We're going after a tender from a group of public water utilities. They're buying small bench arms that handle sample bottles in their labs, 250 arms a year with six joints each, so I need 1,500 strain wave gearheads a year. It's size 11, 50:1, with a flange output. The tender fixes the price for four years, so it has to cost us no more than €260 to build. Their own technicians will swap a whole gearhead with hex keys, and they won't regrease it. No grease may reach the bottles.

The output gives 3.5 N m rated and 8.3 N m repeated peak. It carries 1,150 N of thrust, including outward pull, 300 N sideways and 6.6 N m of tilt. Input is 2,000 rpm from a 50 W servo: 0.16 N m continuous, about three times that in bursts. We want 7,000 running hours and under one arc minute of lost motion. The labs are dry, but the motor can bring the gearhead to 70 °C. Keep it under 180 g, 48 mm square and 45 mm long overall. The arm's nose bore is 40.5 H7, with four M4 positions on a 50 mm circle, two opposite ones tapped in the gearhead and two clear. The output face sits 23.5 mm ahead of that mounting face. The link takes six M3 screws on a 20.5 mm circle and a 12 mm pilot. The motor adaptor locates on a 35 h6 spigot, 2 mm high, and leaves 10 mm of depth behind the motor face, open to a hex key from the side. The shaft is 5 mm. Motor bearings can carry the input parts, and the brake is on the motor.

We have our own turning, milling and grinding, plus the usual outside people for casting, forging, moulding, stamping, sintering, laser work, gear cutting, heat treatment, coatings and catalogue bearings.

# The design

**What the joint has to survive**

- Input torque at the rating is 3.5 / 50 = 0.07 N m before losses. The servo's 0.16 N m covers that at any efficiency above 44%.
- The peak needs 8.3 / 50 = 0.17 N m before losses, about 0.3 N m with them. Only the servo's burst torque gives that.
- Each input turn bends the cup's rim twice: 7,000 h × 60 × 2,000 × 2 = 1.7 billion bends. The cup has to work below its endurance limit.
- The 300 N side load at 22 mm from the output balls makes the 6.6 N m of tilt.

**Choices that fix the layout**

| Question | Option | Result |
|---|---|---|
| Output bearing | Two 4 mm thin-section bearings, 12 mm apart | 16 mm of bearing instead of 5 makes the gearhead about 49 mm long; the limit is 45 |
| | Four-point bearing with a separate inner ring, 2 mm thick | Outer race grows from 34 to 38 mm, leaving 1 mm of wall in a 40 mm nose |
| | **Four-point bearing, output flange as inner race** | Fits, with 3 mm of wall |
| Cup teeth | Special hob for a double-arc form | Tool cost and lead time against a fixed price |
| | **Straight-flanked module 0.3 hob, negative shift** | Also special, for its 25° flanks and 0.05 mm thicker teeth, but simpler to grind; the ring's broach is made to match |
| Cam drive | Cam fixed to the shaft | A shaft 0.05 mm off centre takes 0.05 from a tooth engagement of 0.30 |
| | **Cam floating on an Oldham coupling** | Takes 0.1 mm each way |
| Housing | Steel | 13.2 cm³ weighs 104 g and breaks the mass limit |
| | **Aluminium** | 36 g |

**Teeth that close without play**

The cup has 100 teeth and the ring 102, so one cam turn sets the output back by two teeth: 50:1, reversed. The hob's shift of -2.75 gives a root diameter of 0.3 × (100 - 5.5 - 2.5) = 27.6 mm. Over the 27.2 mm bore that leaves a 0.2 mm rim.

The cam lifts the rim by 0.27 mm at each end of its oval. Cup tips then reach 14.62 mm radius against ring tips at 14.32, which is 0.30 mm of engagement. On the short axis they clear by 0.24 mm.

The rim cones as it bends. The hob therefore sinks 0.025 mm toward the mouth, and the tips fall 0.125 mm toward the front of the band. Cam, flexible bearing, cup and ring are graded and matched as a set.

**A cup thin enough to bend**

The wall is 0.17 mm and the diaphragm 0.12, thickening to 0.2 at the boss. The highest torsional shear in the diaphragm is where it reaches 0.12 mm, at 11 mm radius: 8,300 / (2π × 11² × 0.12) = 91 MPa at peak torque.

Tooth roots decide the life. I estimate ±320 MPa at rated torque against an endurance limit near 425 MPa for a hobbed root, still to be tested.

The boss is pressed 0.01 mm into a recess ground with the flange's raceway. Six M2.5 screws hold it by friction: 6 × 2.4 kN × 0.12 × 6.25 mm = 10.8 N m, above the 8.3 N m peak. Two spring pins clock it. The ring's four M2 screws hold 4 × 1.5 kN × 0.12 × 17.5 mm = 12.6 N m, with no help from its press.

**Holding the output face**

Twenty 3.5 mm balls run on a 27.5 mm circle at 35° contact. With thrust, tilt and side load together, the worst ball sees (1,150/20 + 4 × 6.6/(0.0275 × 20)) / sin 35° + 4.4 × 300/20 / cos 35° = about 265 N. A ball this size dents a hard groove at roughly 1,000 N.

The outer race is two halves, so the balls can go in from outside. A ring nut at 15 N m clamps them with about 15 / (0.12 × 0.035) = 3.6 kN, three times the outward pull. Heat works against that clamp: at 70 °C the aluminium round the race lengthens by 5 × 50 × 11.6e-6 = 0.003 mm more than the steel, which may use it all up. The nut, locked in its thread, and the shoulder still stop both halves, which can then part by no more than that 0.003 mm; how the bearing runs and wears with this play has to be tested. Before release, the clamp left at 70 °C has to be worked out from the stretch of nose, race and nut; if it can't hold the halves together under load, the nut must be tightened harder, within what the housing's thread can bear.

The steel race sits 0.04 mm tight in aluminium. At 70 °C the seat outgrows it by 34 × 50 × 11.6e-6 = 0.02 mm. The loosest tolerance case starts at 0.026, so some grip remains.

**Input coupling**

The insert's lugs have 0.015 mm of play in each slot. Over two slots, whose lugs bear out to 7.7 mm radius, that is 2 × 0.015 / 7.7 / 50 rad, or 16 arc seconds at the output. Two M3 set screws at right angles grip the 5 mm shaft, 4.4 mm behind the motor face, where the adaptor is open.

**How each piece is made**

At 1,500 a year, turning from bar suits most pieces. The seats need machining anyway, so a casting tool would save little.

| Piece | Material | Process |
|---|---|---|
| Housing | aluminium 6061-T6 | turned, square milled, drilled |
| Output flange | bearing steel 100Cr6 | turned, raceway induction hardened, ground |
| Outer race, 2 halves | bearing steel 100Cr6 | turned from tube, hardened, ground |
| Race nut | steel C45 | turned, drilled, blackened |
| Output cage | brass C360 | turned, pockets drilled |
| Flexspline | alloy steel 42CrMo4, 40 HRC | turned, hardened, ground, hobbed |
| Clamp plate | steel C45 | turned, drilled, blackened |
| Circular spline | alloy steel 42CrMo4, about 30 HRC | turned, broached, ground |
| Cam | steel C45 | turned slug, oval and slot milled |
| Oldham insert | alloy steel 42CrMo4 | turned, lugs milled and ground |
| Cage retainer | spring steel | laser cut |
| Input hub | steel C45 | turned, slotted, tapped |

In the housing, the seats for seal, race and ring are bored in one chucking, so they share one axis.

**Bought parts, grease and wiring**

The shaft seal is a trade size, 26 × 36 × 5. O-rings, screws, pins, shim ring and circlip are standard. The flexible bearing, 20.5 × 27.2 × 4 mm, is ordered to size. An O-ring in the motor face seals against the adaptor, and another seals the plug in the pilot bore's floor. There are no cables or hoses.

**Building and swapping it**

1. Warm the nose and press in the rear race half.
2. Join flange, cup and clamp plate; add cage and greased balls.
3. Insert this group from the front, then the front race half, nut and seal.
4. Press the ring in over the cup from the rear and screw it down.
5. Turn the assembled wave generator slowly into the cup, then lay in the face O-ring.

A technician loosens the two set screws, the mounting screws and the link's six screws, and changes the whole unit. Loose set screws part the arm from the motor's brake, and it can drop on a hand, so a bench rest must first carry the links on both sides of the joint; its strength has to be worked out from the arm's weight. The new hub's end must lie 8.3 mm behind the motor face, and nothing in the gearhead stops it there. A floor in its bore must meet the shaft's end when the hub is drawn back, at a depth worked out from the servo's shaft; whether that shaft ends inside the hub, and varies little enough in length, has to be checked. Matched gear parts are not exchanged singly.

**Check against the brief**

| Target | Verdict |
|---|---|
| 50:1 | met |
| 3.5 N m rated | screwed joints and servo suffice; tooth roots to be tested |
| 8.3 N m repeated peak | screwed joints hold; tooth roots are at their estimated limit, so starts and stops only; to be tested |
| 1,150 N, 300 N, 6.6 N m | met statically at 20 °C, 265 N on the worst ball; the race's clamp at 70 °C, and wear, to be tested |
| 2,000 rpm, 7,000 h | to be tested |
| One arc minute | coupling uses 16 arc seconds; whole unit to be tested |
| 70 °C | race keeps its press, but its clamp may be used up and the circular spline's press is lost; running to be tested |
| 180 g | met: about 160 g summed from the pieces |
| 48 mm square, 45 mm long | met: 43 and 38.3 mm |
| Arm, link and motor interfaces | met: land 40.5 h7, output face 23.5 mm ahead, M4 positions on 50 mm, two tapped and two clear; six M3 on 20.5 mm, pilot 12 H7; spigot 35 h6, 2 mm high, bore 5 H7, hub 8.3 mm into the 10 mm |
| Hex-key swap | missed in part: hex keys turn every screw, but the hub's depth on the shaft needs a gauge as long as its bore has no floor |
| No regreasing, no leaks | missed in part: the rear has no shaft seal, so the adaptor's key opening needs a gasketed cover with hex-socket screws; the motor's shaft and joint face must hold grease back too, or it can reach the brake, which is still to be checked; front seal and grease life to be tested |
| €260 | not costed; served by bar-turned pieces and trade-size seal, but the special hob has to be counted in |

Trade-offs I accept:

- At 70 °C the output bearing's preload is just used up, so the joint is less stiff when hot.
- The circular spline's 0.02 mm press is also used up by then, and its four screws hold it in place.
- The wall outside the face O-ring is 0.7 mm at the flats.
- The bare steel output face will rust if left wet.
- The gear can be driven backward, so the arm depends on the motor's brake, and in a swap on its rest.

**Falling arm, unstopped hub, open rear: not yet cured**

The model that follows has no floor in the hub's bore, and the arm still lacks its rest and gasketed cover. All three hold up release.

design.py (build123d, millimetres) builds the pieces and their assembly, and ends with product, the parts list, where each made piece names the folder of its shop programs. Its other words: bodies: what moves as one, the first standing still; joins: how the copies of a body hold; joints: a tree, each at 0 in the pose drawn; flexible: thin and springy; couples: gears, screws, belts and cables; order: each copy with the way it comes from, and how far; show: about six seconds of the product at work; stands: false if it is held, hung or bolted down; mounted: what a wall, door or bench holds; hosted: borne by the machine named in part_of; bends: pressed aside as the other moves; part_of: the larger machine; carries: the load of its use; yearly: how many are made in a year; spec: the ratings, loads, sizes and flows of such a product; tolerances: datums, sizes and fits that matter, by piece.

FILE: design.py
"""Strain wave gearhead, size 11, 50:1, with flange output and input hub.

Each piece is built about its own z axis, with z = 0 at its front and +z toward the motor.
A name that ends in _AT is a depth behind the output face. Angles run clockwise, seen from the output.
"""
from math import acos, atan2, cos, degrees, hypot, pi, radians, sin, tan

from build123d import *


# ---- Standard parts and holes
PITCH = {2: 0.4, 2.5: 0.45, 3: 0.5, 4: 0.7}
CLEARANCE = {2: 2.2, 2.5: 2.7, 4: 4.5}
CAP_HEAD = {2: (3.8, 1.5), 2.5: (4.5, 2)}  # ISO 4762: head diameter, key
DRILL_POINT = 140
PIN_D, PINS = 2, 2  # ISO 8752 spring pins, 2.3 when free, in drilled holes; a pair to each joint
PIN_WALL, PIN_SLOT = 0.4, 0.2
EDGE = 0.3  # lead-in chamfers
BREAK = 0.2  # broken edges

# ---- Housing
NOSE_AT = 0.5
NOSE_D, NOSE_L = 40, 23
SEAL_LEAD = 0.6  # length of the bore's lead-in cone
LAND_D, LAND_L = 40.5, 3  # h7, centres the gearhead in the host
RELIEF_D, RELIEF_DEPTH = 44.5, 0.1  # dished ring round the nose's root
ROOT_R = 0.5
SQUARE, SQUARE_T, CORNER_D = 43, 6.5, 58
HOUSING_L = NOSE_L + SQUARE_T
MOUNT_CIRCLE, MOUNT_M = 50, 4
MOUNT_TAPPED, MOUNT_PLAIN = 45, 135  # each kind of hole lies on one diagonal
CUP_ROOM_D = 31
ORING_BORE, ORING_CORD = 40, 1  # 1% larger than its groove, so that it stays in
GROOVE_D, GROOVE_DEPTH = 41.6, 0.8  # the motor's adaptor squeezes the O-ring by 20%

# ---- Shaft seal TC 26 x 36 x 5, a trade size of DIN 3760 form AS, in an H8 bore with a shoulder
SEAL_ID, SEAL_OD, SEAL_W = 26, 36, 5
SEAL_FACE_ID = 29
SEAL_BAND_ID, SEAL_BAND_OD, SEAL_BAND_DEPTH = 31, 34, 0.1
SEAL_POCKETS, SEAL_POCKET_W, SEAL_POCKET_DEPTH, SEAL_TURN = 8, 2.6, 0.4, 7
SEAL_GRIP, LIP_GRIP = 0.1, 0.15  # a side: rubber drawn into the bore and the track
GARTER_CIRCLE, GARTER_D, GARTER_Z = 28.6, 1.1, 3.7

# ---- Output flange
OUTPUT_D = SEAL_ID
OUTPUT_L = 12.8
OUTPUT_TURN = -21
OUTPUT_CIRCLE, OUTPUT_HOLES, OUTPUT_M = 20.5, 6, 3
OUTPUT_TAP, OUTPUT_DRILL = 5, 6
PILOT_D, PILOT_DEPTH, PILOT_R = 12, 2.5, 0.5  # H7
PLUG_D = 8  # in flange and cup
LOCK_M, LOCK_L, LOCK_ANGLE = 2, 3, 90  # the race screw, on the output's bolt circle, closes the bearing's grease port
LOCK_SINK_D, LOCK_SINK_DEPTH = 4.2, 2.4
LOCK_TAP, LOCK_DRILL = 3.7, 5  # below the counterbore
PORT_D, PORT_AT = 1, 6.8  # opens between the seal and the balls, 1.6 short of the raceway

# ---- Four-point output bearing: the flange is its inner race, and its outer race is two like halves
BALL_AT = 10.5
BALL_CIRCLE, BALL_D, BALLS = 27.5, 3.5, 20  # the balls' grade sets the preload, with the halves pressed in and clamped
CONTACT_ANGLE = 35
RACE_R = 0.52 * BALL_D  # two arcs to a groove
RACE_OD, RACE_ID, RACE_W = 34, 29.2, 2.5  # of each half
RACE_PRESS = 0.04  # on the diameter; the aluminium seat keeps its grip up to 70 C
RACE_AT = BALL_AT - RACE_W
CAGE_ID, CAGE_OD, CAGE_W, CAGE_POCKET_D = 26.4, 28.8, 4.6, 3.6
NUT_M, NUT_PITCH, NUT_T, NUT_BORE = 35, 0.5, 2.3, 27  # clamps both halves on the housing's shoulder
NUT_CIRCLE, NUT_HOLES, NUT_HOLE_D = 30.5, 4, 2  # for a tubular pin key
NUT_RELIEF_D, NUT_RELIEF_W, NUT_TAKE_UP = NUT_M + 0.2, 0.8, 0.5  # the thread's relief ends this far behind the nut
NUT_THREAD_END_AT = RACE_AT + NUT_TAKE_UP - NUT_RELIEF_W

# ---- Gear
MODULE, PRESSURE_ANGLE, HOB_TIP_R = 0.3, 25, 0.06
CUP_TEETH, RING_TEETH = 100, 102
CUP_SHIFT = -2.75  # brings the cup's teeth down to size 11's 28.2 mm circle, on a rim of 0.2
CUP_THINNING = 0.05  # slim teeth and wide roots spread the rim's bending; the ring's teeth are as much thicker
RATIO = CUP_TEETH / (CUP_TEETH - RING_TEETH)  # -50
# Over the balls the wave lifts the cup's rim by LIFT at both ends of the oval. The flanks close without play, and eleven teeth
# at each end share the rated torque. Cam, flexible bearing, cup and ring are graded in steps of 0.005 and matched as a set.
LIFT = 0.27
# The rim cones, from a lift of 0.22 at the ring's front to 0.31 at its rear. So that the whole face bears, the hob sinks
# from the balls' plane to the mouth by LEAD_RELIEF, and the tips fall from that plane to the band's front by TIP_FALL.
LEAD_RELIEF, TIP_FALL = 0.025, 0.125
# The ring's flanks are conjugate to the cup's: straight, then curving away to the tip so that entering teeth don't strike.
RING_GAUGE_D, RING_SPACE, RING_FLANK_ANGLE = 29, 0.27, 18  # a tooth space's width on that circle
TIP_RELIEF_D, TIP_RELIEF = 28.9, 0.03
WAVE_TURN = OUTPUT_TURN - 19 * 360 / CUP_TEETH  # the oval points at a tooth of the cup

# ---- Flexspline and its clamp plate
CUP_L, CUP_BORE, CUP_WALL = 18.7, 27.2, 0.17
CUP_CORNER_R, CUP_MOUTH = 0.6, 0.05
DIAPHRAGM_T, DIAPHRAGM_ROOT_T, DIAPHRAGM_TAPER_D = 0.12, 0.2, 22  # it thickens from that circle to the boss
BOSS_D, BOSS_T, BOSS_FILLET = 17, 2.5, 0.6
BOSS_SUNK, BOSS_PRESS = 1.5, 0.01  # the boss is centred in a recess that is ground with the flange's raceway
CUP_AT = OUTPUT_L - BOSS_SUNK
CUP_TIP_D, CUP_BAND, CUP_RUN_OUT = 28.7, 6, 1
BOSS_CIRCLE, BOSS_SCREWS, BOSS_ANGLE = 12.5, 6, 30
BOSS_M, BOSS_SCREW_L, BOSS_TAP, BOSS_DRILL = 2.5, 8, 4.7, 5.5
BOSS_PIN_L, BOSS_PIN_DEPTH = 6, 3.7  # shut in by the clamp plate; they enter the boss before its seat grips
PLATE_T, PLATE_EDGE_R, PLUG_PLAY = 1.5, 0.4, 0.06
PLUG_L = CUP_AT + BOSS_T - PILOT_DEPTH
PLUG_RING_BORE, PLUG_GROOVE_D, PLUG_GROOVE_W, PLUG_GROOVE_Z = 6, 6.4, 1.5, 1.5  # its O-ring is squeezed by about 20%
PLATE_BACK_AT = CUP_AT + BOSS_T + PLATE_T

# ---- Circular spline
RING_D, RING_T = 39, 5
RING_PRESS, RING_GRIP = 0.02, 2.2  # its seat is bored with the outer race's; only the bottom grips, so that the pins enter first
RING_MOUTH_D = RING_D + 0.2
RING_AT = NOSE_AT + HOUSING_L - RING_T
RING_SUNK = 0.1  # its shoulder lies under the motor face, so that the adaptor seats on the housing
RING_TIP_D, RING_ROOT_D, RING_BAND = 28.64, 29.45, 4.5
SPIGOT_D, SPIGOT_BORE, SPIGOT_L = 35, 32, 2  # h6, centres the motor's adaptor
RING_CIRCLE, RING_SCREWS, RING_ANGLE = 35, 4, 45
RING_M, RING_SCREW_L, RING_TAP, RING_DRILL = 2, 8, 6, 7
RING_SEAT, RING_NOTCH_W = 2.8, 4.2  # the screws' heads lie in notches, under the motor face
RING_PIN_L, RING_PIN_DEPTH, RING_PIN_ROOM = 6, 3.5, 3

# ---- Wave generator
CAM_AT = 25.5
FLEX_ID, FLEX_OD, FLEX_W = 20.5, CUP_BORE, 4
CAM_BOND = 0.03  # the cam's flat sides lie this far inside the bearing, for retaining compound
FLEX_LEAD = 0.45  # front chamfer of its outer ring: more than LIFT and the cam's float together
FLEX_RING_T, FLEX_BALL_D, FLEX_BALLS = 0.7, 2.5, 21
FLEX_CIRCLE, FLEX_GROOVE_R = (FLEX_ID + FLEX_OD) / 2, 0.515 * FLEX_BALL_D
FLEX_CAGE_T, FLEX_CAGE_H = 1, 2.6
WAVE_Z = CAM_AT + FLEX_W / 2 - CUP_AT  # the balls' plane, along the cup
HUB_D, HUB_L, HUB_BORE = 11, 16, 5  # H7, for the motor's shaft
HUB_FLANGE_T, HUB_SLOT_DEPTH, COUPLING_D = 1.6, 1.8, 16
FLOAT_D = HUB_D + 0.2  # cam and insert float 0.1 each way
SLOT_W, END_PLAY = 4, 0.2
LUG_PLAY = 0.015  # the lugs are ground in grades to suit the slots: 16 seconds of backlash at the output
CAM_SLOT_L, CAM_SLOT_DEPTH, CAM_SLOT_R = 18.6, 1.6, 1.3
INSERT_T, FRONT_LUG, REAR_LUG = 1.3, 1.4, 1.7
RETAINER_D, RETAINER_T = 24, 0.3
WINDOW_D, WINDOW_L, WINDOW_W, WINDOW_R = FLOAT_D + 0.2, COUPLING_D + 0.6, SLOT_W + 0.2, 0.3
WASHER_D, WASHER_T = 17, 0.5  # DIN 988, 11 x 17
CLIP_GROOVE_D, CLIP_GROOVE_W, CLIP_T = 10.5, 1.1, 1  # DIN 471, 11 x 1
SET_M, SET_L, SET_FROM_END, SET_ANGLES = 3, 3, 3.9, (0, 90)
INSERT_AT = CAM_AT - RETAINER_T - INSERT_T - FRONT_LUG
HUB_AT = CAM_AT - RETAINER_T - INSERT_T - HUB_FLANGE_T
CLIP_AT = CAM_AT + FLEX_W + WASHER_T + END_PLAY
CLIP_GROOVE_AT = CLIP_AT + CLIP_T - CLIP_GROOVE_W
SET_AT = HUB_AT + HUB_L - SET_FROM_END

AXIS_Z = SQUARE / 2
ON_BASE = (Align.CENTER, Align.CENTER, Align.MIN)


def polar(radius, angle):
    return radius * cos(radians(angle)), radius * sin(radians(angle))


def spaced(count, first=0):
    return [first + k * 360 / count for k in range(count)]


def point_length(d):
    return d / 2 / tan(radians(DRILL_POINT / 2))


def tap_drill(m):
    return round(m - PITCH[m], 2)


def near(vertices, *points):
    """The corners of a section that lie at these points."""
    return [vertices.sort_by_distance((*p, 0))[0] for p in points]


def tube_section(bore, outside, length, inside_edge=0, outside_edge=0):
    """Half section (radius, z) of a ring with chamfered edges."""
    with BuildSketch() as section:
        with Locations((bore / 2, 0)):
            Rectangle((outside - bore) / 2, length, align=Align.MIN)
        for d, size in ((bore, inside_edge), (outside, outside_edge)):
            if size:
                chamfer(near(section.vertices(), (d / 2, 0), (d / 2, length)), size)
    return section.sketch


def blind_hole(d, depth, core_depth=None):
    """A hole along +z, with its countersink and drill point. A tapped one has a core hole that goes deeper."""
    core = tap_drill(d) if core_depth else d
    beyond = [(core / 2, depth), (core / 2, core_depth)] if core_depth else []
    with BuildPart() as hole:
        with BuildSketch(Plane.XZ):
            Polygon((0, 0), (d / 2 + BREAK, 0), (d / 2, BREAK), (d / 2, depth), *beyond,
                    (0, (core_depth or depth) + point_length(core)), align=None)
        revolve(axis=Axis.Z)
    return hole.part


def rear(z):
    """A plane on a rear face, looking into the piece."""
    return Plane((0, 0, z), x_dir=(1, 0, 0), z_dir=(0, 0, -1))


def race_arc(side, half):
    """Centre (radius, z from the balls' plane) of a raceway's arc. side: 1 outer, -1 inner; half: 1 rear, -1 front."""
    dr, dz = polar(RACE_R - BALL_D / 2, CONTACT_ANGLE)
    return BALL_CIRCLE / 2 - side * dr, -half * dz


def race_groove(side, z):
    """Section of a gothic-arch groove whose balls' centres lie at z."""
    with BuildSketch() as groove:
        for half, mode in ((1, Mode.ADD), (-1, Mode.INTERSECT)):
            r, dz = race_arc(side, half)
            with Locations((r, z + dz)):
                Circle(RACE_R, mode=mode)
    return groove.sketch


def half_tooth(shift, radius):
    """Half the angle that an involute tooth of the cup spans at this radius."""
    alpha = radians(PRESSURE_ANGLE)
    here = acos(MODULE * CUP_TEETH / 2 * cos(alpha) / radius)
    thickness = pi / 2 + 2 * shift * tan(alpha) - CUP_THINNING / MODULE
    return degrees(thickness / CUP_TEETH + (tan(alpha) - alpha) - (tan(here) - here))


def root_point(shift, angle):
    """The point of a gap's root that the hob's round corner cuts: PRESSURE_ANGLE meets the flank, and 90 the floor."""
    alpha, rolling = radians(PRESSURE_ANGLE), MODULE * CUP_TEETH / 2
    corner = (pi * MODULE / 2 + CUP_THINNING) / 2 - (1.25 * MODULE - HOB_TIP_R) * tan(alpha) - HOB_TIP_R / cos(alpha)
    depth = (1.25 - shift) * MODULE - HOB_TIP_R
    across, down = polar(depth / sin(radians(angle)) + HOB_TIP_R, angle)
    roll = (depth / tan(radians(angle)) - corner) / rolling
    return polar(hypot(across, rolling - down), degrees(atan2(across, rolling - down) - roll))


def mirrored(points):
    return [(x, -y) for x, y in reversed(points)]


def cup_gap(shift):
    """Section of the gap between two teeth of the cup, about the x axis."""
    floor = (MODULE * (CUP_TEETH / 2 + shift - 1.25), 0)
    root = [root_point(shift, angle) for angle in (55, 35, PRESSURE_ANGLE)]
    flank = [root[-1], *(polar(r, 180 / CUP_TEETH - half_tooth(shift, r)) for r in (CUP_TIP_D / 2 - MODULE / 3, CUP_TIP_D / 2 + MODULE / 6))]
    with BuildSketch() as gap:
        with BuildLine():
            for arc in (mirrored(flank), mirrored(root), [mirrored(root)[-1], floor, root[0]], root, flank):
                ThreePointArc(*arc)
            Line(flank[-1], mirrored(flank)[0])
        make_face()
    return gap.sketch


def ring_flank(x):
    """The point of a ring tooth's flank at this distance along the middle of the space."""
    relieved = max(TIP_RELIEF_D - 2 * x, 0) / (TIP_RELIEF_D - RING_TIP_D)
    return x, RING_SPACE / 2 + (RING_GAUGE_D / 2 - x) * tan(radians(RING_FLANK_ANGLE)) + TIP_RELIEF * relieved ** 2


def ring_space():
    """Section of the space between two teeth of the ring, about the x axis."""
    relief = [ring_flank(d / 2) for d in (RING_TIP_D - MODULE / 10, (RING_TIP_D + TIP_RELIEF_D) / 2, TIP_RELIEF_D)]
    root = ring_flank(RING_ROOT_D / 2 - MODULE / 10)
    with BuildSketch() as space:
        with BuildLine():
            ThreePointArc(*relief)
            Line(relief[-1], root)
            mirror(about=Plane.XZ)
            ThreePointArc(root, (RING_ROOT_D / 2, 0), *mirrored([root]))
            Line(relief[0], *mirrored(relief[:1]))
        make_face()
    return space.sketch


def oval(d):
    """Half axes of a circle of this diameter, as the wave bends it."""
    return d / 2 + LIFT, d / 2 - LIFT


def cam_oval():
    major, minor = oval(FLEX_ID)
    return major, minor - CAM_BOND


def flex_ball_places():
    a, b = oval(FLEX_CIRCLE)
    return [(a * cos(radians(t)), b * sin(radians(t)), FLEX_W / 2) for t in spaced(FLEX_BALLS)]


def places(circle, count, first=0):
    return [polar(circle / 2, a) for a in spaced(count, first)]


def mount_places(first):
    return places(MOUNT_CIRCLE, 2, first)


def boss_screw_places():
    return places(BOSS_CIRCLE, BOSS_SCREWS, BOSS_ANGLE)


def boss_pin_places():
    return places(BOSS_CIRCLE, PINS)


def ring_screw_places():
    return places(RING_CIRCLE, RING_SCREWS, RING_ANGLE)


def ring_pin_places():
    return places(RING_CIRCLE, PINS)


# ================================================================ Made pieces

def make_housing():
    relief, seat = NUT_THREAD_END_AT - NOSE_AT, BALL_AT + RACE_W - NOSE_AT
    step = NOSE_L - LAND_L
    land_edge = (LAND_D - NOSE_D) / 2
    floor = NOSE_L + RELIEF_DEPTH
    with BuildPart() as housing:
        # Square flange, its corners left at the turned diameter
        with BuildSketch(Plane.XY.offset(NOSE_L)):
            Rectangle(SQUARE, SQUARE)
            Circle(CORNER_D / 2, mode=Mode.INTERSECT)
        extrude(amount=SQUARE_T)
        chamfer(housing.edges().filter_by(Plane.XY), BREAK)
        with BuildSketch(Plane.XZ):
            Polygon((0, NOSE_L), (RELIEF_D / 2, NOSE_L), (LAND_D / 2, floor), (0, floor), align=None)
        revolve(axis=Axis.Z, mode=Mode.SUBTRACT)
        # Nose with its centring land
        with BuildSketch(Plane.XZ) as nose:
            Polygon((0, 0), (NOSE_D / 2, 0), (NOSE_D / 2, step - land_edge), (LAND_D / 2, step), (LAND_D / 2, floor),
                    (0, floor), align=None)
            chamfer(near(nose.vertices(), (NOSE_D / 2, 0)), EDGE)
        revolve(axis=Axis.Z)
        fillet(housing.edges().filter_by(GeomType.CIRCLE).sort_by_distance((LAND_D / 2, 0, floor))[0], ROOT_R)
        # Seat of the seal, thread of the race nut, and seats of outer race, circular spline and O-ring
        ring, groove = HOUSING_L - RING_T, HOUSING_L - GROOVE_DEPTH
        with BuildSketch(Plane.XZ) as bore:
            Polygon((0, 0), (SEAL_OD / 2 + EDGE, 0), (SEAL_OD / 2, SEAL_LEAD), (SEAL_OD / 2, SEAL_W),
                    (NUT_M / 2, SEAL_W), (NUT_M / 2, relief), (NUT_RELIEF_D / 2, relief), (NUT_RELIEF_D / 2, relief + NUT_RELIEF_W),
                    (RACE_OD / 2, relief + NUT_RELIEF_W), (RACE_OD / 2, seat), (CUP_ROOM_D / 2, seat), (CUP_ROOM_D / 2, ring),
                    (RING_D / 2, ring), (RING_D / 2, ring + RING_GRIP), (RING_MOUTH_D / 2, ring + RING_GRIP + EDGE),
                    (RING_MOUTH_D / 2, groove), (GROOVE_D / 2, groove), (GROOVE_D / 2, HOUSING_L), (0, HOUSING_L), align=None)
            chamfer(near(bore.vertices(), (RACE_OD / 2, relief + NUT_RELIEF_W), (RING_MOUTH_D / 2, groove)), BREAK)
        revolve(axis=Axis.Z, mode=Mode.SUBTRACT)
        # Corner holes: two M4, two for M4 screws to pass
        for angle, d in ((MOUNT_TAPPED, MOUNT_M), (MOUNT_PLAIN, CLEARANCE[MOUNT_M])):
            for z, way in ((NOSE_L, -1), (HOUSING_L, 1)):
                with Locations([Plane((x, y, z), z_dir=(0, 0, way)) for x, y in mount_places(angle)]):
                    CounterSinkHole(d / 2, d / 2 + BREAK, SQUARE_T, 90)
        # Screws and pins of the circular spline
        with Locations(rear(ring)):
            with PolarLocations(RING_CIRCLE / 2, RING_SCREWS, RING_ANGLE):
                add(blind_hole(RING_M, RING_TAP, RING_DRILL), mode=Mode.SUBTRACT)
            with PolarLocations(RING_CIRCLE / 2, PINS):
                add(blind_hole(PIN_D, RING_PIN_DEPTH), mode=Mode.SUBTRACT)
    return housing.part


def make_output_flange():
    with BuildPart() as flange:
        # Pilot bore, seal track, inner raceway, and the recess that centres the cup
        with BuildSketch(Plane.XZ) as section:
            Polygon((PILOT_D / 2, 0), (OUTPUT_D / 2, 0), (OUTPUT_D / 2, OUTPUT_L), (BOSS_D / 2, OUTPUT_L), (BOSS_D / 2, CUP_AT),
                    (PLUG_D / 2, CUP_AT), (PLUG_D / 2, PILOT_DEPTH), (PILOT_D / 2, PILOT_DEPTH), align=None)
            chamfer(near(section.vertices(), (PILOT_D / 2, 0), (BOSS_D / 2, OUTPUT_L), (PLUG_D / 2, CUP_AT)), EDGE)
            chamfer(near(section.vertices(), (OUTPUT_D / 2, 0), (OUTPUT_D / 2, OUTPUT_L)), BREAK)
            fillet(near(section.vertices(), (PILOT_D / 2, PILOT_DEPTH)), PILOT_R)
            add(race_groove(-1, BALL_AT), mode=Mode.SUBTRACT)
        revolve(axis=Axis.Z)
        with PolarLocations(OUTPUT_CIRCLE / 2, OUTPUT_HOLES):
            add(blind_hole(OUTPUT_M, OUTPUT_TAP, OUTPUT_DRILL), mode=Mode.SUBTRACT)
        # The race screw's counterbore and thread, and the grease port under it
        lock = polar(OUTPUT_CIRCLE / 2, LOCK_ANGLE)
        with Locations(lock):
            Cylinder(LOCK_SINK_D / 2, LOCK_SINK_DEPTH, align=ON_BASE, mode=Mode.SUBTRACT)
        with Locations((*lock, LOCK_SINK_DEPTH)):
            add(blind_hole(LOCK_M, LOCK_TAP, LOCK_DRILL), mode=Mode.SUBTRACT)
        with BuildSketch(Plane((*lock, PORT_AT), z_dir=(*lock, 0))):
            Circle(PORT_D / 2)
        extrude(amount=OUTPUT_D / 2, mode=Mode.SUBTRACT)
        # Screws and pins of the cup's boss
        with Locations(rear(CUP_AT)):
            with PolarLocations(BOSS_CIRCLE / 2, BOSS_SCREWS, BOSS_ANGLE):
                add(blind_hole(BOSS_M, BOSS_TAP, BOSS_DRILL), mode=Mode.SUBTRACT)
            with PolarLocations(BOSS_CIRCLE / 2, PINS):
                add(blind_hole(PIN_D, BOSS_PIN_DEPTH), mode=Mode.SUBTRACT)
    return flange.part


def make_outer_race():
    """The rear half, with its joint face in the balls' plane. The front half is the same piece turned over."""
    with BuildPart() as race:
        with BuildSketch(Plane.XZ):
            add(tube_section(RACE_ID, RACE_OD + RACE_PRESS, RACE_W, BREAK, EDGE))
            add(race_groove(1, 0), mode=Mode.SUBTRACT)
        revolve(axis=Axis.Z)
    return race.part


def make_race_nut():
    with BuildPart() as nut:
        with BuildSketch(Plane.XZ):
            add(tube_section(NUT_BORE, NUT_M, NUT_T, outside_edge=EDGE))
        revolve(axis=Axis.Z)
        with PolarLocations(NUT_CIRCLE / 2, NUT_HOLES):
            Hole(NUT_HOLE_D / 2)
    return nut.part


def make_output_cage():
    """A window cage. It is filled from outside, on the flange, before the two halves of the outer race close on the balls."""
    with BuildPart() as cage:
        with BuildSketch(Plane.XZ):
            add(tube_section(CAGE_ID, CAGE_OD, CAGE_W))
        revolve(axis=Axis.Z)
        with Locations((0, 0, CAGE_W / 2)):
            with PolarLocations(BALL_CIRCLE / 2, BALLS):
                Cylinder(CAGE_POCKET_D / 2, CAGE_OD - CAGE_ID, rotation=(0, 90, 0), mode=Mode.SUBTRACT)
    return cage.part


def cup_section():
    """Half section (radius, z) of the cup before its teeth are cut."""
    boss, bore, wall, tip = (BOSS_D + BOSS_PRESS) / 2, CUP_BORE / 2, CUP_BORE / 2 + CUP_WALL, CUP_TIP_D / 2
    root, front, band = BOSS_T - DIAPHRAGM_ROOT_T, BOSS_T - DIAPHRAGM_T, CUP_L - CUP_BAND
    with BuildSketch() as section:
        Polygon((PLUG_D / 2, 0), (boss, 0), (boss, root), (boss + BOSS_FILLET, root), (DIAPHRAGM_TAPER_D / 2, front), (wall, front),
                (wall, band - CUP_RUN_OUT), (tip - TIP_FALL, band), (tip, WAVE_Z), (tip, CUP_L), (bore, CUP_L), (bore, BOSS_T),
                (PLUG_D / 2, BOSS_T), align=None)
        with Locations((boss + BOSS_FILLET, root - BOSS_FILLET)):
            Rectangle(BOSS_FILLET, BOSS_FILLET, align=(Align.MAX, Align.MIN))
            Circle(BOSS_FILLET, mode=Mode.SUBTRACT)
        fillet(near(section.vertices(), (wall, front)), CUP_CORNER_R + CUP_WALL)
        fillet(near(section.vertices(), (bore, BOSS_T)), CUP_CORNER_R)
        chamfer(near(section.vertices(), (boss, 0), (tip, CUP_L), (PLUG_D / 2, BOSS_T)), EDGE)
        chamfer(near(section.vertices(), (bore, CUP_L)), CUP_MOUTH)
    return section.sketch


def make_flexspline():
    """The cup, round as it is cut. In the gear the wave generator springs its rim out by LIFT, into the ring's teeth"""
    hob_path = ((CUP_L - CUP_BAND - CUP_RUN_OUT, 0), (WAVE_Z, 0), (CUP_L, LEAD_RELIEF))
    with BuildPart() as gap:
        loft([Pos(0, 0, z) * cup_gap(CUP_SHIFT - sunk / MODULE) for z, sunk in hob_path], ruled=True)
    with BuildPart() as cup:
        with BuildSketch(Plane.XZ):
            add(cup_section())
        revolve(axis=Axis.Z)
        with PolarLocations(BOSS_CIRCLE / 2, BOSS_SCREWS, BOSS_ANGLE):
            Hole(CLEARANCE[BOSS_M] / 2)
        with PolarLocations(BOSS_CIRCLE / 2, PINS):
            Hole(PIN_D / 2)
        with PolarLocations(0, CUP_TEETH, 180 / CUP_TEETH):
            add(gap.part, mode=Mode.SUBTRACT)
    return cup.part


def make_clamp_plate():
    """It clamps the cup's boss. Its plug, with an O-ring, closes the floor of the pilot bore."""
    plug, back = (PLUG_D - PLUG_PLAY) / 2, PLUG_L + PLATE_T
    with BuildPart() as plate:
        with BuildSketch(Plane.XZ) as section:
            Polygon((0, 0), (plug, 0), (plug, PLUG_L), (BOSS_D / 2, PLUG_L), (BOSS_D / 2, back), (0, back), align=None)
            chamfer(near(section.vertices(), (plug, 0), (BOSS_D / 2, back)), BREAK)
            fillet(near(section.vertices(), (BOSS_D / 2, PLUG_L)), PLATE_EDGE_R)  # spares the diaphragm
            with Locations((PLUG_GROOVE_D / 2, PLUG_GROOVE_Z)):
                Rectangle(ORING_CORD, PLUG_GROOVE_W, align=Align.MIN, mode=Mode.SUBTRACT)
        revolve(axis=Axis.Z)
        with PolarLocations(BOSS_CIRCLE / 2, BOSS_SCREWS, BOSS_ANGLE):
            Hole(CLEARANCE[BOSS_M] / 2)
    return plate.part


def make_circular_spline():
    outside, shoulder, end = (RING_D + RING_PRESS) / 2, RING_T - RING_SUNK, RING_T + SPIGOT_L
    space = ring_space()
    with BuildPart() as ring:
        with BuildSketch(Plane.XZ) as section:
            Polygon((RING_TIP_D / 2, 0), (outside, 0), (outside, shoulder), (SPIGOT_D / 2, shoulder), (SPIGOT_D / 2, end),
                    (SPIGOT_BORE / 2, end), (SPIGOT_BORE / 2, RING_BAND), (RING_TIP_D / 2, RING_BAND), align=None)
            chamfer(near(section.vertices(), (RING_TIP_D / 2, 0), (outside, 0), (SPIGOT_D / 2, end), (SPIGOT_BORE / 2, end)), EDGE)
            chamfer(near(section.vertices(), (outside, shoulder)), BREAK)
        revolve(axis=Axis.Z)
        with BuildSketch(Plane.XY.offset(RING_SEAT)):
            with PolarLocations(RING_CIRCLE / 2 + RING_NOTCH_W / 2, RING_SCREWS, RING_ANGLE):
                SlotCenterToCenter(RING_NOTCH_W, RING_NOTCH_W)
        extrude(amount=end, mode=Mode.SUBTRACT)
        with PolarLocations(RING_CIRCLE / 2, RING_SCREWS, RING_ANGLE):
            Hole(CLEARANCE[RING_M] / 2)
        with PolarLocations(RING_CIRCLE / 2, PINS):
            add(blind_hole(PIN_D, RING_PIN_ROOM), mode=Mode.SUBTRACT)
        with BuildSketch():
            with PolarLocations(0, RING_TEETH, WAVE_TURN):
                add(space)
        extrude(amount=RING_BAND, mode=Mode.SUBTRACT)
    return ring.part


def make_cam():
    with BuildPart() as cam:
        with BuildSketch():
            Ellipse(*cam_oval())
        extrude(amount=FLEX_W)
        chamfer(cam.edges().group_by(Axis.Z)[0], EDGE)
        with BuildSketch(Plane.XZ):
            add(tube_section(FLOAT_D, FLEX_OD, FLEX_W, BREAK))
        revolve(axis=Axis.Z, mode=Mode.INTERSECT)
        with BuildSketch():
            RectangleRounded(CAM_SLOT_L, SLOT_W, CAM_SLOT_R)
        extrude(amount=CAM_SLOT_DEPTH, mode=Mode.SUBTRACT)
    return cam.part


def make_oldham_insert():
    """Its front lugs slide in the hub's flange, and its rear lugs, square to them, in the cam."""
    lug, length = SLOT_W - LUG_PLAY, FRONT_LUG + INSERT_T + REAR_LUG
    with BuildPart() as insert:
        Box(lug, COUPLING_D + 2, FRONT_LUG, align=ON_BASE)
        with Locations((0, 0, FRONT_LUG)):
            Box(COUPLING_D + 2, COUPLING_D + 2, INSERT_T, align=ON_BASE)
        with Locations((0, 0, FRONT_LUG + INSERT_T)):
            Box(COUPLING_D + 2, lug, REAR_LUG, align=ON_BASE)
        with BuildSketch(Plane.XZ):
            add(tube_section(FLOAT_D, COUPLING_D, length, BREAK, BREAK))
        revolve(axis=Axis.Z, mode=Mode.INTERSECT)
    return insert.part


def make_cage_retainer():
    """Keeps the flexible bearing's cage from walking into the cup. The insert's lugs pass through it."""
    with BuildPart() as retainer:
        with BuildSketch():
            Circle(RETAINER_D / 2)
            Circle(WINDOW_D / 2, mode=Mode.SUBTRACT)
            RectangleRounded(WINDOW_L, WINDOW_W, WINDOW_R, mode=Mode.SUBTRACT)
        extrude(amount=RETAINER_T)
    return retainer.part


def make_input_hub():
    groove = CLIP_GROOVE_AT - HUB_AT
    with BuildPart() as hub:
        with BuildSketch(Plane.XZ) as section:
            Polygon((HUB_BORE / 2, 0), (COUPLING_D / 2, 0), (COUPLING_D / 2, HUB_FLANGE_T), (HUB_D / 2, HUB_FLANGE_T),
                    (HUB_D / 2, HUB_L), (HUB_BORE / 2, HUB_L), align=None)
            chamfer(near(section.vertices(), (HUB_D / 2, HUB_L), (HUB_BORE / 2, HUB_L), (HUB_BORE / 2, 0)), EDGE)
            chamfer(near(section.vertices(), (COUPLING_D / 2, 0), (COUPLING_D / 2, HUB_FLANGE_T)), BREAK)
            with Locations((CLIP_GROOVE_D / 2, groove)):
                Rectangle(1, CLIP_GROOVE_W, align=Align.MIN, mode=Mode.SUBTRACT)
        revolve(axis=Axis.Z)
        Box(SLOT_W, 2 * COUPLING_D, HUB_SLOT_DEPTH, align=ON_BASE, mode=Mode.SUBTRACT)  # for the insert's lugs
        with BuildSketch(*[Plane((0, 0, SET_AT - HUB_AT), z_dir=(*polar(1, a), 0)) for a in SET_ANGLES]):
            Circle(SET_M / 2)
        extrude(amount=HUB_D, mode=Mode.SUBTRACT)
    return hub.part


# ================================================================ Bought pieces

def seal_case_section():
    """The steel stiffener in the rubber"""
    bore, outside, front, back, t = 15, 17.6, 0.6, 4.3, 0.5
    with BuildSketch() as section:
        Polygon((bore, front), (outside, front), (outside, back), (outside - t, back), (outside - t, front + t), (bore, front + t), align=None)
    return section.sketch


def make_shaft_seal():
    """The rubber: face, seat, sprung main lip and dust lip."""
    lip, seat, face = SEAL_ID / 2 - LIP_GRIP, SEAL_OD / 2 + SEAL_GRIP, SEAL_FACE_ID / 2
    shell = [(face, 0), (seat - 0.4, 0), (seat, 0.6), (seat, SEAL_W - 0.6), (seat - 0.3, SEAL_W), (17.3, SEAL_W), (17.3, 0.9), (15.3, 0.9)]
    main_lip = [(15.3, 1.5), (14.2, 2.3), (14.3, 4.6), (13.6, 4.6), (lip, 3.8), (lip, 3.5), (13.5, 2.4)]
    dust_lip = [(13.5, 1.6), (SEAL_ID / 2, 0.7), (13.2, 0.4), (13.7, 1), (14.1, 1)]
    with BuildPart() as seal:
        with BuildSketch(Plane.XZ) as section:
            Polygon(*shell, *main_lip, *dust_lip, align=None)
            fillet(near(section.vertices(), *shell[:2]), BREAK)
            add(seal_case_section(), mode=Mode.SUBTRACT)
            with Locations((GARTER_CIRCLE / 2, GARTER_Z)):
                Circle(GARTER_D / 2, mode=Mode.SUBTRACT)
        revolve(axis=Axis.Z)
        # The shallow band in its face, and the pockets left by the pins that held the stiffener
        with BuildSketch() as band:
            Circle(SEAL_BAND_OD / 2)
            Circle(SEAL_BAND_ID / 2, mode=Mode.SUBTRACT)
        extrude(amount=SEAL_BAND_DEPTH, mode=Mode.SUBTRACT)
        with BuildSketch():
            with PolarLocations(SEAL_BAND_OD / 2, SEAL_POCKETS, SEAL_TURN):
                Rectangle(SEAL_W, SEAL_POCKET_W)
            add(band.sketch, mode=Mode.INTERSECT)
        extrude(amount=SEAL_POCKET_DEPTH, mode=Mode.SUBTRACT)
    return seal.part


def make_seal_case():
    with BuildPart() as case:
        with BuildSketch(Plane.XZ):
            add(seal_case_section())
        revolve(axis=Axis.Z)
    return case.part


def make_seal_spring():
    with BuildPart() as spring:
        Torus(GARTER_CIRCLE / 2, GARTER_D / 2)
    return spring.part


def flex_ring(bore, outside, side):
    """A ring of the flexible bearing, as the cam bends it. side: 1 outer, -1 inner."""
    with BuildPart() as ring:
        with BuildSketch():
            Ellipse(*oval(outside))
            Ellipse(*oval(bore), mode=Mode.SUBTRACT)
        extrude(amount=FLEX_W)
        for end, size in ((0, FLEX_LEAD if side > 0 else EDGE), (-1, EDGE)):
            rims = ring.faces().sort_by(Axis.Z)[end].edges().sort_by(SortBy.LENGTH)
            chamfer(rims[-1 if side > 0 else 0], size)
        a, b = oval(FLEX_CIRCLE - side * (2 * FLEX_GROOVE_R - FLEX_BALL_D))
        track = Edge.make_ellipse(a, b, Plane.XY.offset(FLEX_W / 2))
        with BuildSketch(Plane((a, 0, FLEX_W / 2), x_dir=(0, 0, 1), z_dir=(0, 1, 0))):
            Circle(FLEX_GROOVE_R)
        sweep(path=track, is_frenet=True, mode=Mode.SUBTRACT)
    return ring.part


def make_flex_inner_ring():
    return flex_ring(FLEX_ID, FLEX_ID + 2 * FLEX_RING_T, -1)


def make_flex_outer_ring():
    return flex_ring(FLEX_OD - 2 * FLEX_RING_T, FLEX_OD, 1)


def make_flex_cage():
    with BuildPart() as cage:
        with BuildSketch(Plane.XY.offset(0.1)):
            Ellipse(*oval(FLEX_CIRCLE + FLEX_CAGE_T))
            Ellipse(*oval(FLEX_CIRCLE - FLEX_CAGE_T), mode=Mode.SUBTRACT)
        extrude(amount=FLEX_CAGE_H)
        with Locations([Plane(p, z_dir=(*p[:2], 0)) for p in flex_ball_places()]):
            Cylinder(FLEX_BALL_D / 2 + 0.02, 3 * FLEX_CAGE_T, mode=Mode.SUBTRACT)
    return cage.part


def make_ball(d):
    with BuildPart() as ball:
        Sphere(d / 2)
    return ball.part


def make_cap_screw(m, length):
    head, key = CAP_HEAD[m]
    with BuildPart() as screw:
        Cylinder(head / 2, m, align=ON_BASE)
        chamfer(screw.edges().sort_by(Axis.Z)[-1], 0.08 * m)
        with Locations((0, 0, -length)):
            Cylinder(m / 2, length, align=ON_BASE)
        chamfer(screw.edges().sort_by(Axis.Z)[0], 0.6 * PITCH[m])
        with BuildSketch(Plane.XY.offset(m)):
            RegularPolygon(key / 2, 6, major_radius=False)
        extrude(amount=-0.55 * m, mode=Mode.SUBTRACT)
    return screw.part


def make_set_screw():
    with BuildPart() as screw:
        with Locations((0, 0, -SET_L)):
            Cylinder(SET_M / 2, SET_L, align=ON_BASE)
        chamfer(screw.edges().sort_by(Axis.Z)[0], 0.7 * PITCH[SET_M])
        with BuildSketch():
            RegularPolygon(SET_M / 4, 6, major_radius=False)
        extrude(amount=-1.2, mode=Mode.SUBTRACT)
    return screw.part


def make_spring_pin(length):
    """As its holes close it."""
    with BuildPart() as pin:
        with BuildSketch(Plane.XZ):
            add(tube_section(PIN_D - 2 * PIN_WALL, PIN_D, length, outside_edge=BREAK))
        revolve(axis=Axis.Z)
        Box(PIN_D, PIN_SLOT, length, align=(Align.MIN, Align.CENTER, Align.MIN), mode=Mode.SUBTRACT)
    return pin.part


def make_rub_washer():
    with BuildPart() as washer:
        Cylinder(WASHER_D / 2, WASHER_T, align=ON_BASE)
        Hole(HUB_D / 2 + 0.03)
    return washer.part


def make_snap_ring():
    back, tip, lug, eye, gap = 1.8, 1, 3.3, 1.5, 1.2  # DIN 471, 11 x 1
    bore = CLIP_GROOVE_D / 2
    with BuildPart() as ring:
        with BuildSketch():
            with Locations(((tip - back) / 2, 0)):
                Circle(bore + (back + tip) / 2)
            with Locations((bore + lug / 2 - 0.5, 0)):
                RectangleRounded(lug + 1, 2 * lug + gap - 1, 1.1)
            Circle(bore, mode=Mode.SUBTRACT)
            Rectangle(2 * HUB_D, gap, align=(Align.MIN, Align.CENTER), mode=Mode.SUBTRACT)
            with Locations([(bore + lug / 2, side * (gap + lug - 0.5) / 2) for side in (1, -1)]):
                Circle(eye / 2, mode=Mode.SUBTRACT)
        extrude(amount=CLIP_T)
    return ring.part


def make_o_ring(bore):
    with BuildPart() as ring:
        Torus((bore + ORING_CORD) / 2, ORING_CORD / 2)
    return ring.part


# ================================================================ Assembly

def at(depth, turn=0, radius=0):
    """A place in the gearhead, whose axis runs along +y from the output face."""
    return Location((0, depth, AXIS_Z), (-90, 0, turn)) * Pos(radius, 0, 0)


def outward(angle):
    x, y = polar(1, angle)
    return [x, 0, -y]


def copies(name, count):
    return [f"{name}-{k + 1}" for k in range(count)]

if __name__ == "__main__":
    output_ball, flex_ball = make_ball(BALL_D), make_ball(FLEX_BALL_D)
    boss_screw, ring_screw = make_cap_screw(BOSS_M, BOSS_SCREW_L), make_cap_screw(RING_M, RING_SCREW_L)
    boss_pin, ring_pin, set_screw = make_spring_pin(BOSS_PIN_L), make_spring_pin(RING_PIN_L), make_set_screw()
    outer_race = make_outer_race()
    wave = at(CAM_AT, WAVE_TURN)
    assembly = Compound(children=[
        at(NOSE_AT) * make_housing(),  # Housing-1
        at(NOSE_AT) * make_shaft_seal(),  # Shaft seal-1
        at(NOSE_AT) * make_seal_case(),  # Seal case-1
        at(NOSE_AT + GARTER_Z) * make_seal_spring(),  # Seal garter-1
        at(RACE_AT - NUT_T) * make_race_nut(),  # Race nut-1
        at(BALL_AT) * Rot(180, 0, 0) * outer_race,  # Outer race-1
        at(BALL_AT) * outer_race,  # Outer race-2
        *[at(BALL_AT, a, BALL_CIRCLE / 2) * output_ball for a in spaced(BALLS)],  # Output ball
        at(BALL_AT - CAGE_W / 2) * make_output_cage(),  # Output cage-1
        at(0, OUTPUT_TURN) * make_output_flange(),  # Output flange-1
        at(LOCK_SINK_DEPTH, OUTPUT_TURN + LOCK_ANGLE, OUTPUT_CIRCLE / 2) * Rot(180, 0, 0) * make_cap_screw(LOCK_M, LOCK_L),  # Race screw-1
        at(CUP_AT, OUTPUT_TURN) * make_flexspline(),  # Flexspline-1
        at(PILOT_DEPTH, OUTPUT_TURN) * make_clamp_plate(),  # Clamp plate-1
        at(PILOT_DEPTH + PLUG_GROOVE_Z + PLUG_GROOVE_W / 2) * make_o_ring(PLUG_RING_BORE),  # Plug O-ring-1
        *[at(CUP_AT - BOSS_PIN_DEPTH, a, BOSS_CIRCLE / 2) * boss_pin for a in spaced(PINS, OUTPUT_TURN)],  # Boss pin
        *[at(PLATE_BACK_AT, a, BOSS_CIRCLE / 2) * boss_screw for a in spaced(BOSS_SCREWS, OUTPUT_TURN + BOSS_ANGLE)],  # Boss screw
        at(RING_AT) * make_circular_spline(),  # Circular spline-1
        *[at(RING_AT - RING_PIN_DEPTH, a, RING_CIRCLE / 2) * ring_pin for a in spaced(PINS)],  # Ring pin
        *[at(RING_AT + RING_SEAT, a, RING_CIRCLE / 2) * ring_screw for a in spaced(RING_SCREWS, RING_ANGLE)],  # Ring screw
        at(RING_AT + RING_T - GROOVE_DEPTH + ORING_CORD / 2) * make_o_ring(ORING_BORE),  # Face O-ring-1
        at(HUB_AT, WAVE_TURN) * make_input_hub(),  # Input hub-1
        at(INSERT_AT, WAVE_TURN) * make_oldham_insert(),  # Oldham insert-1
        at(CAM_AT - RETAINER_T, WAVE_TURN) * make_cage_retainer(),  # Cage retainer-1
        wave * make_cam(),  # Cam-1
        wave * make_flex_inner_ring(),  # Flex bearing inner ring-1
        wave * make_flex_outer_ring(),  # Flex bearing outer ring-1
        wave * make_flex_cage(),  # Flex bearing cage-1
        *[wave * Pos(p) * flex_ball for p in flex_ball_places()],  # Flex bearing ball
        at(CAM_AT + FLEX_W) * make_rub_washer(),  # Rub washer-1
        at(CLIP_AT, WAVE_TURN + 180) * make_snap_ring(),  # Snap ring-1
        *[at(SET_AT, WAVE_TURN + a, HUB_BORE / 2 + SET_L) * Rot(0, 90, 0) * set_screw for a in SET_ANGLES],  # Set screw
    ])

FRONT, REAR = [0, -1, 0], [0, 1, 0]
SEAL = f"shaft seal TC {SEAL_ID}x{SEAL_OD}x{SEAL_W} NBR"
FLEX = f"flexible ball bearing {FLEX_ID}x{FLEX_OD}x{FLEX_W} P4"
FLEX_BEARING = ["Flex bearing inner ring-1", "Flex bearing outer ring-1", "Flex bearing cage-1", *copies("Flex bearing ball", FLEX_BALLS)]

product = {
    "name": "Strain wave gearhead, size 11, 50:1",
    "yearly": 1500,
    "pieces": {
        "Housing": {"folder": "housing", "material": "aluminium 6061-T6", "finish": "aluminium",
                    "threads": [{"male": False, "d": NUT_M, "pitch": NUT_PITCH, "from": [0, 0, SEAL_W], "to": [0, 0, NUT_THREAD_END_AT - NOSE_AT]}]},
        "Output flange": {"folder": "output_flange", "material": "bearing steel 100Cr6", "finish": "bright steel"},
        "Outer race": {"folder": "outer_race", "material": "bearing steel 100Cr6", "finish": "steel"},
        # The race nut is set with thread locker and tightened to 15 N m, which clamps with about 3.5 kN.
        "Race nut": {"folder": "race_nut", "material": "steel C45", "finish": "blackened steel",
                     "threads": [{"male": True, "d": NUT_M, "pitch": NUT_PITCH, "from": [0, 0, 0], "to": [0, 0, NUT_T]}]},
        "Output cage": {"folder": "output_cage", "material": "brass C360", "finish": "brass"},
        "Flexspline": {"folder": "flexspline", "material": "alloy steel 42CrMo4", "finish": "steel", "flexible": True},
        "Clamp plate": {"folder": "clamp_plate", "material": "steel C45", "finish": "blackened steel"},
        "Circular spline": {"folder": "circular_spline", "material": "alloy steel 42CrMo4", "finish": "steel"},
        "Cam": {"folder": "cam", "material": "steel C45", "finish": "steel"},
        "Oldham insert": {"folder": "oldham_insert", "material": "alloy steel 42CrMo4", "finish": "steel"},
        "Cage retainer": {"folder": "cage_retainer", "material": "spring steel", "finish": "steel"},
        "Input hub": {"folder": "input_hub", "material": "steel C45", "finish": "steel"},
        "Shaft seal": {"bought": SEAL, "material": "rubber NBR", "finish": "black rubber"},
        "Seal case": {"bought": SEAL, "material": "steel", "finish": "steel"},
        "Seal garter": {"bought": SEAL, "material": "steel", "finish": "steel", "grams": 0.3},
        "Flex bearing inner ring": {"bought": FLEX, "material": "bearing steel 100Cr6", "finish": "steel"},
        "Flex bearing outer ring": {"bought": FLEX, "material": "bearing steel 100Cr6", "finish": "steel"},
        "Flex bearing ball": {"bought": FLEX, "material": "bearing steel 100Cr6", "finish": "chrome"},
        "Flex bearing cage": {"bought": FLEX, "material": "PA6", "finish": "black plastic"},
        # The seat closes the outer raceway by about 0.02, so the balls are graded about 0.004 under size, for 0.01 of preload.
        "Output ball": {"bought": f"BALL {BALL_D}"},
        # Cap screws are class 12.9, set with medium thread locker: M2 at 0.55 N m, M2.5 at 1.1 N m.
        # On the race screw the locker also seals the grease port.
        "Race screw": {"bought": f"ISO4762 M{LOCK_M}x{LOCK_L}", "finish": "blackened steel"},
        "Boss screw": {"bought": f"ISO4762 M{BOSS_M}x{BOSS_SCREW_L}", "finish": "blackened steel"},
        "Ring screw": {"bought": f"ISO4762 M{RING_M}x{RING_SCREW_L}", "finish": "blackened steel"},
        # The set screws are locked too, and tightened to 0.69 N m once the motor's shaft is in.
        "Set screw": {"bought": f"ISO4026 M{SET_M}x{SET_L}", "finish": "blackened steel"},
        "Boss pin": {"bought": f"spring pin ISO 8752 {PIN_D}x{BOSS_PIN_L}", "material": "spring steel", "finish": "blackened steel"},
        "Ring pin": {"bought": f"spring pin ISO 8752 {PIN_D}x{RING_PIN_L}", "material": "spring steel", "finish": "blackened steel"},
        "Rub washer": {"bought": f"shim ring DIN 988 {HUB_D}x{WASHER_D}x{WASHER_T}", "material": "spring steel", "finish": "steel"},
        "Snap ring": {"bought": f"circlip DIN 471 {HUB_D}x{CLIP_T}", "material": "spring steel", "finish": "blackened steel", "flexible": True},
        "Face O-ring": {"bought": f"ORING {ORING_BORE}x{ORING_CORD}", "material": "rubber NBR", "finish": "black rubber"},
        "Plug O-ring": {"bought": f"ORING {PLUG_RING_BORE}x{ORING_CORD}", "material": "rubber NBR", "finish": "black rubber"},
    },
    "bodies": {
        "housing": ["Housing-1"],
        "output": ["Output flange-1", "Race screw-1", "Flexspline-1", "Clamp plate-1", "Plug O-ring-1",
                   *copies("Boss pin", PINS), *copies("Boss screw", BOSS_SCREWS)],
        # The flexible bearing's outer ring creeps with the cup and its balls roll, but its oval turns with the cam
        "wave generator": ["Input hub-1", "Oldham insert-1", "Cage retainer-1", "Cam-1", *FLEX_BEARING, "Rub washer-1", "Snap ring-1",
                           *copies("Set screw", 2)],
    },
    "joins": [
        *[[half, "Housing-1", "press"] for half in copies("Outer race", 2)],
        ["Circular spline-1", "Housing-1", "press"],
        ["Flexspline-1", "Output flange-1", "press"],
        ["Shaft seal-1", "Housing-1", "press"],
        ["Face O-ring-1", "Housing-1", "press"],  # only sprung into its groove until the motor's adaptor covers it
        ["Flex bearing inner ring-1", "Cam-1", "glue"],  # retaining compound
        *[[pin, piece, "press"] for pin in copies("Boss pin", PINS) for piece in ("Output flange-1", "Flexspline-1")],
        *[[pin, piece, "press"] for pin in copies("Ring pin", PINS) for piece in ("Housing-1", "Circular spline-1")],
    ],
    # The seats that centre the bearing, the cup and the ring are held about their drawn sizes, so that each stays tight.
    "tolerances": {
        "Housing": {"features": [{"at": [RACE_OD / 2, 0, BALL_AT - NOSE_AT], "size": "JS6"},
                                 {"at": [RING_D / 2, 0, RING_AT - NOSE_AT + RING_GRIP / 2], "size": "JS6"}]},
        "Outer race": {"features": [{"at": [(RACE_OD + RACE_PRESS) / 2, 0, RACE_W / 2], "size": "js5"}]},
        "Circular spline": {"features": [{"at": [(RING_D + RING_PRESS) / 2, 0, RING_GRIP / 2], "size": "js5"}]},
        "Output flange": {"features": [{"at": [BOSS_D / 2, 0, CUP_AT + BOSS_SUNK / 2], "size": "JS5"}]},
        "Flexspline": {"features": [{"at": [(BOSS_D + BOSS_PRESS) / 2, 0, BOSS_SUNK / 2], "size": "js5"}]},
    },
    "joints": [
        {"name": "output", "type": "hinge", "on": "housing", "moves": "output", "at": [0, BALL_AT, AXIS_Z], "axis": REAR},
        # The host's motor carries the wave generator on its shaft.
        {"name": "input", "type": "hinge", "on": "housing", "moves": "wave generator", "at": [0, SET_AT, AXIS_Z], "axis": REAR, "hosted": True},
    ],
    "couples": [{"follows": "output", "drive": "input", "ratio": 1 / RATIO, "between": ["Flexspline-1", "Flex bearing outer ring-1"]}],
    "bends": [["Flexspline-1", "Flex bearing outer ring-1"]],
    "order": [
        {"put": ["Housing-1"]},
        # The nose is warmed to 100 C for each half of the outer race, so that its seat isn't scored. The nut is tightened cold.
        {"put": ["Outer race-2"], "from": FRONT, "travel": 15},
        {"group": "output", "steps": [
            {"put": ["Output flange-1"]},
            {"put": ["Race screw-1"], "from": FRONT, "travel": 10},
            {"put": copies("Boss pin", PINS), "from": REAR, "travel": 12},
            # The pins clock the cup, and a mandrel on its boss presses it into the recess.
            {"put": ["Flexspline-1"], "from": REAR, "travel": 10},
            {"group": "plate", "steps": [{"put": ["Clamp plate-1"]}, {"put": ["Plug O-ring-1"], "from": FRONT, "travel": 5}]},
            {"put": ["@plate"], "from": REAR, "travel": 30},
            {"put": copies("Boss screw", BOSS_SCREWS), "from": REAR, "travel": 30},
            {"put": ["Output cage-1"], "from": FRONT, "travel": 15},
            # Grease keeps the balls in their pockets until the two outer halves close on them.
            *[{"put": [ball], "from": outward(a), "travel": 5} for ball, a in zip(copies("Output ball", BALLS), spaced(BALLS))],
        ]},
        {"put": ["@output"], "from": FRONT, "travel": 35},
        {"put": ["Outer race-1"], "from": FRONT, "travel": 15},
        {"put": ["Race nut-1"], "from": FRONT, "travel": 10},
        # The seal's lips are greased and led on over a cone; it is pressed to its shoulder, flush with the nose.
        {"put": ["Shaft seal-1", "Seal case-1", "Seal garter-1"], "from": FRONT, "travel": 10},
        {"put": copies("Ring pin", PINS), "from": REAR, "travel": 12},
        # The round cup's tips stand 0.03 into the ring's teeth; the chamfers spring it that much oval as they meet.
        {"put": ["Circular spline-1"], "from": REAR, "travel": 10},
        {"put": copies("Ring screw", RING_SCREWS), "from": REAR, "travel": 15},
        {"group": "wave generator", "steps": [
            {"put": ["Input hub-1"]},
            {"put": ["Oldham insert-1"], "from": REAR, "travel": 20},
            {"put": ["Cage retainer-1"], "from": REAR, "travel": 20},
            {"group": "cam", "steps": [{"put": ["Cam-1"]}, {"put": FLEX_BEARING, "from": FRONT, "travel": 8}]},
            {"put": ["@cam"], "from": REAR, "travel": 20},
            {"put": ["Rub washer-1"], "from": REAR, "travel": 15},
            {"put": ["Snap ring-1"], "from": REAR, "travel": 15},
            *[{"put": [screw], "from": outward(WAVE_TURN + a), "travel": 10} for screw, a in zip(copies("Set screw", 2), SET_ANGLES)],
        ]},
        # Teeth and cup are greased. The rim is squeezed oval and the wave generator turned in slowly, not pushed straight
        {"put": ["@wave generator"], "from": REAR, "travel": 15},
        {"put": ["Face O-ring-1"], "from": REAR, "travel": 12},
    ],
    "show": [{"move": {"input": 360}, "seconds": 1.5, "steady": True},
             {"move": {"input": -180 * RATIO}, "seconds": 3},
             {"move": {"input": -90 * RATIO}, "seconds": 1.5}],
    "stands": False,
    "mounted": ["Housing-1"],
    "part_of": "servo joint of a small robot",
    "carries": [{"on": ["Output flange-1"], "newtons": 300}],
    "spec": {
        "grams": 150,
        "size": [SQUARE, HUB_AT + HUB_L, SQUARE],
        "mates": [["Output flange-1", f"PCD {OUTPUT_CIRCLE}"], ["Housing-1", f"PCD {MOUNT_CIRCLE}"]],
        # 3.5 N m rated, from the 0.16 N m of a 50 W servo; 8.3 N m repeated peak; 1150 N of thrust; 6.6 N m of tilt
        "work": [{"drive": "input", "by": "motor", "out": "output", "travel": 360 / -RATIO, "newtons": 3500, "rated": 160}],
        "loads": [{"joint": "output", "newton_metres": 8.3},
                  {"on": "Output flange-1", "newtons": 1150, "way": FRONT, "at": [0, 0, AXIS_Z]},
                  {"on": "Output flange-1", "newtons": 300, "way": [0, 0, -1], "at": [0, BALL_AT - 6600 / 300, AXIS_Z]}],
    },
}
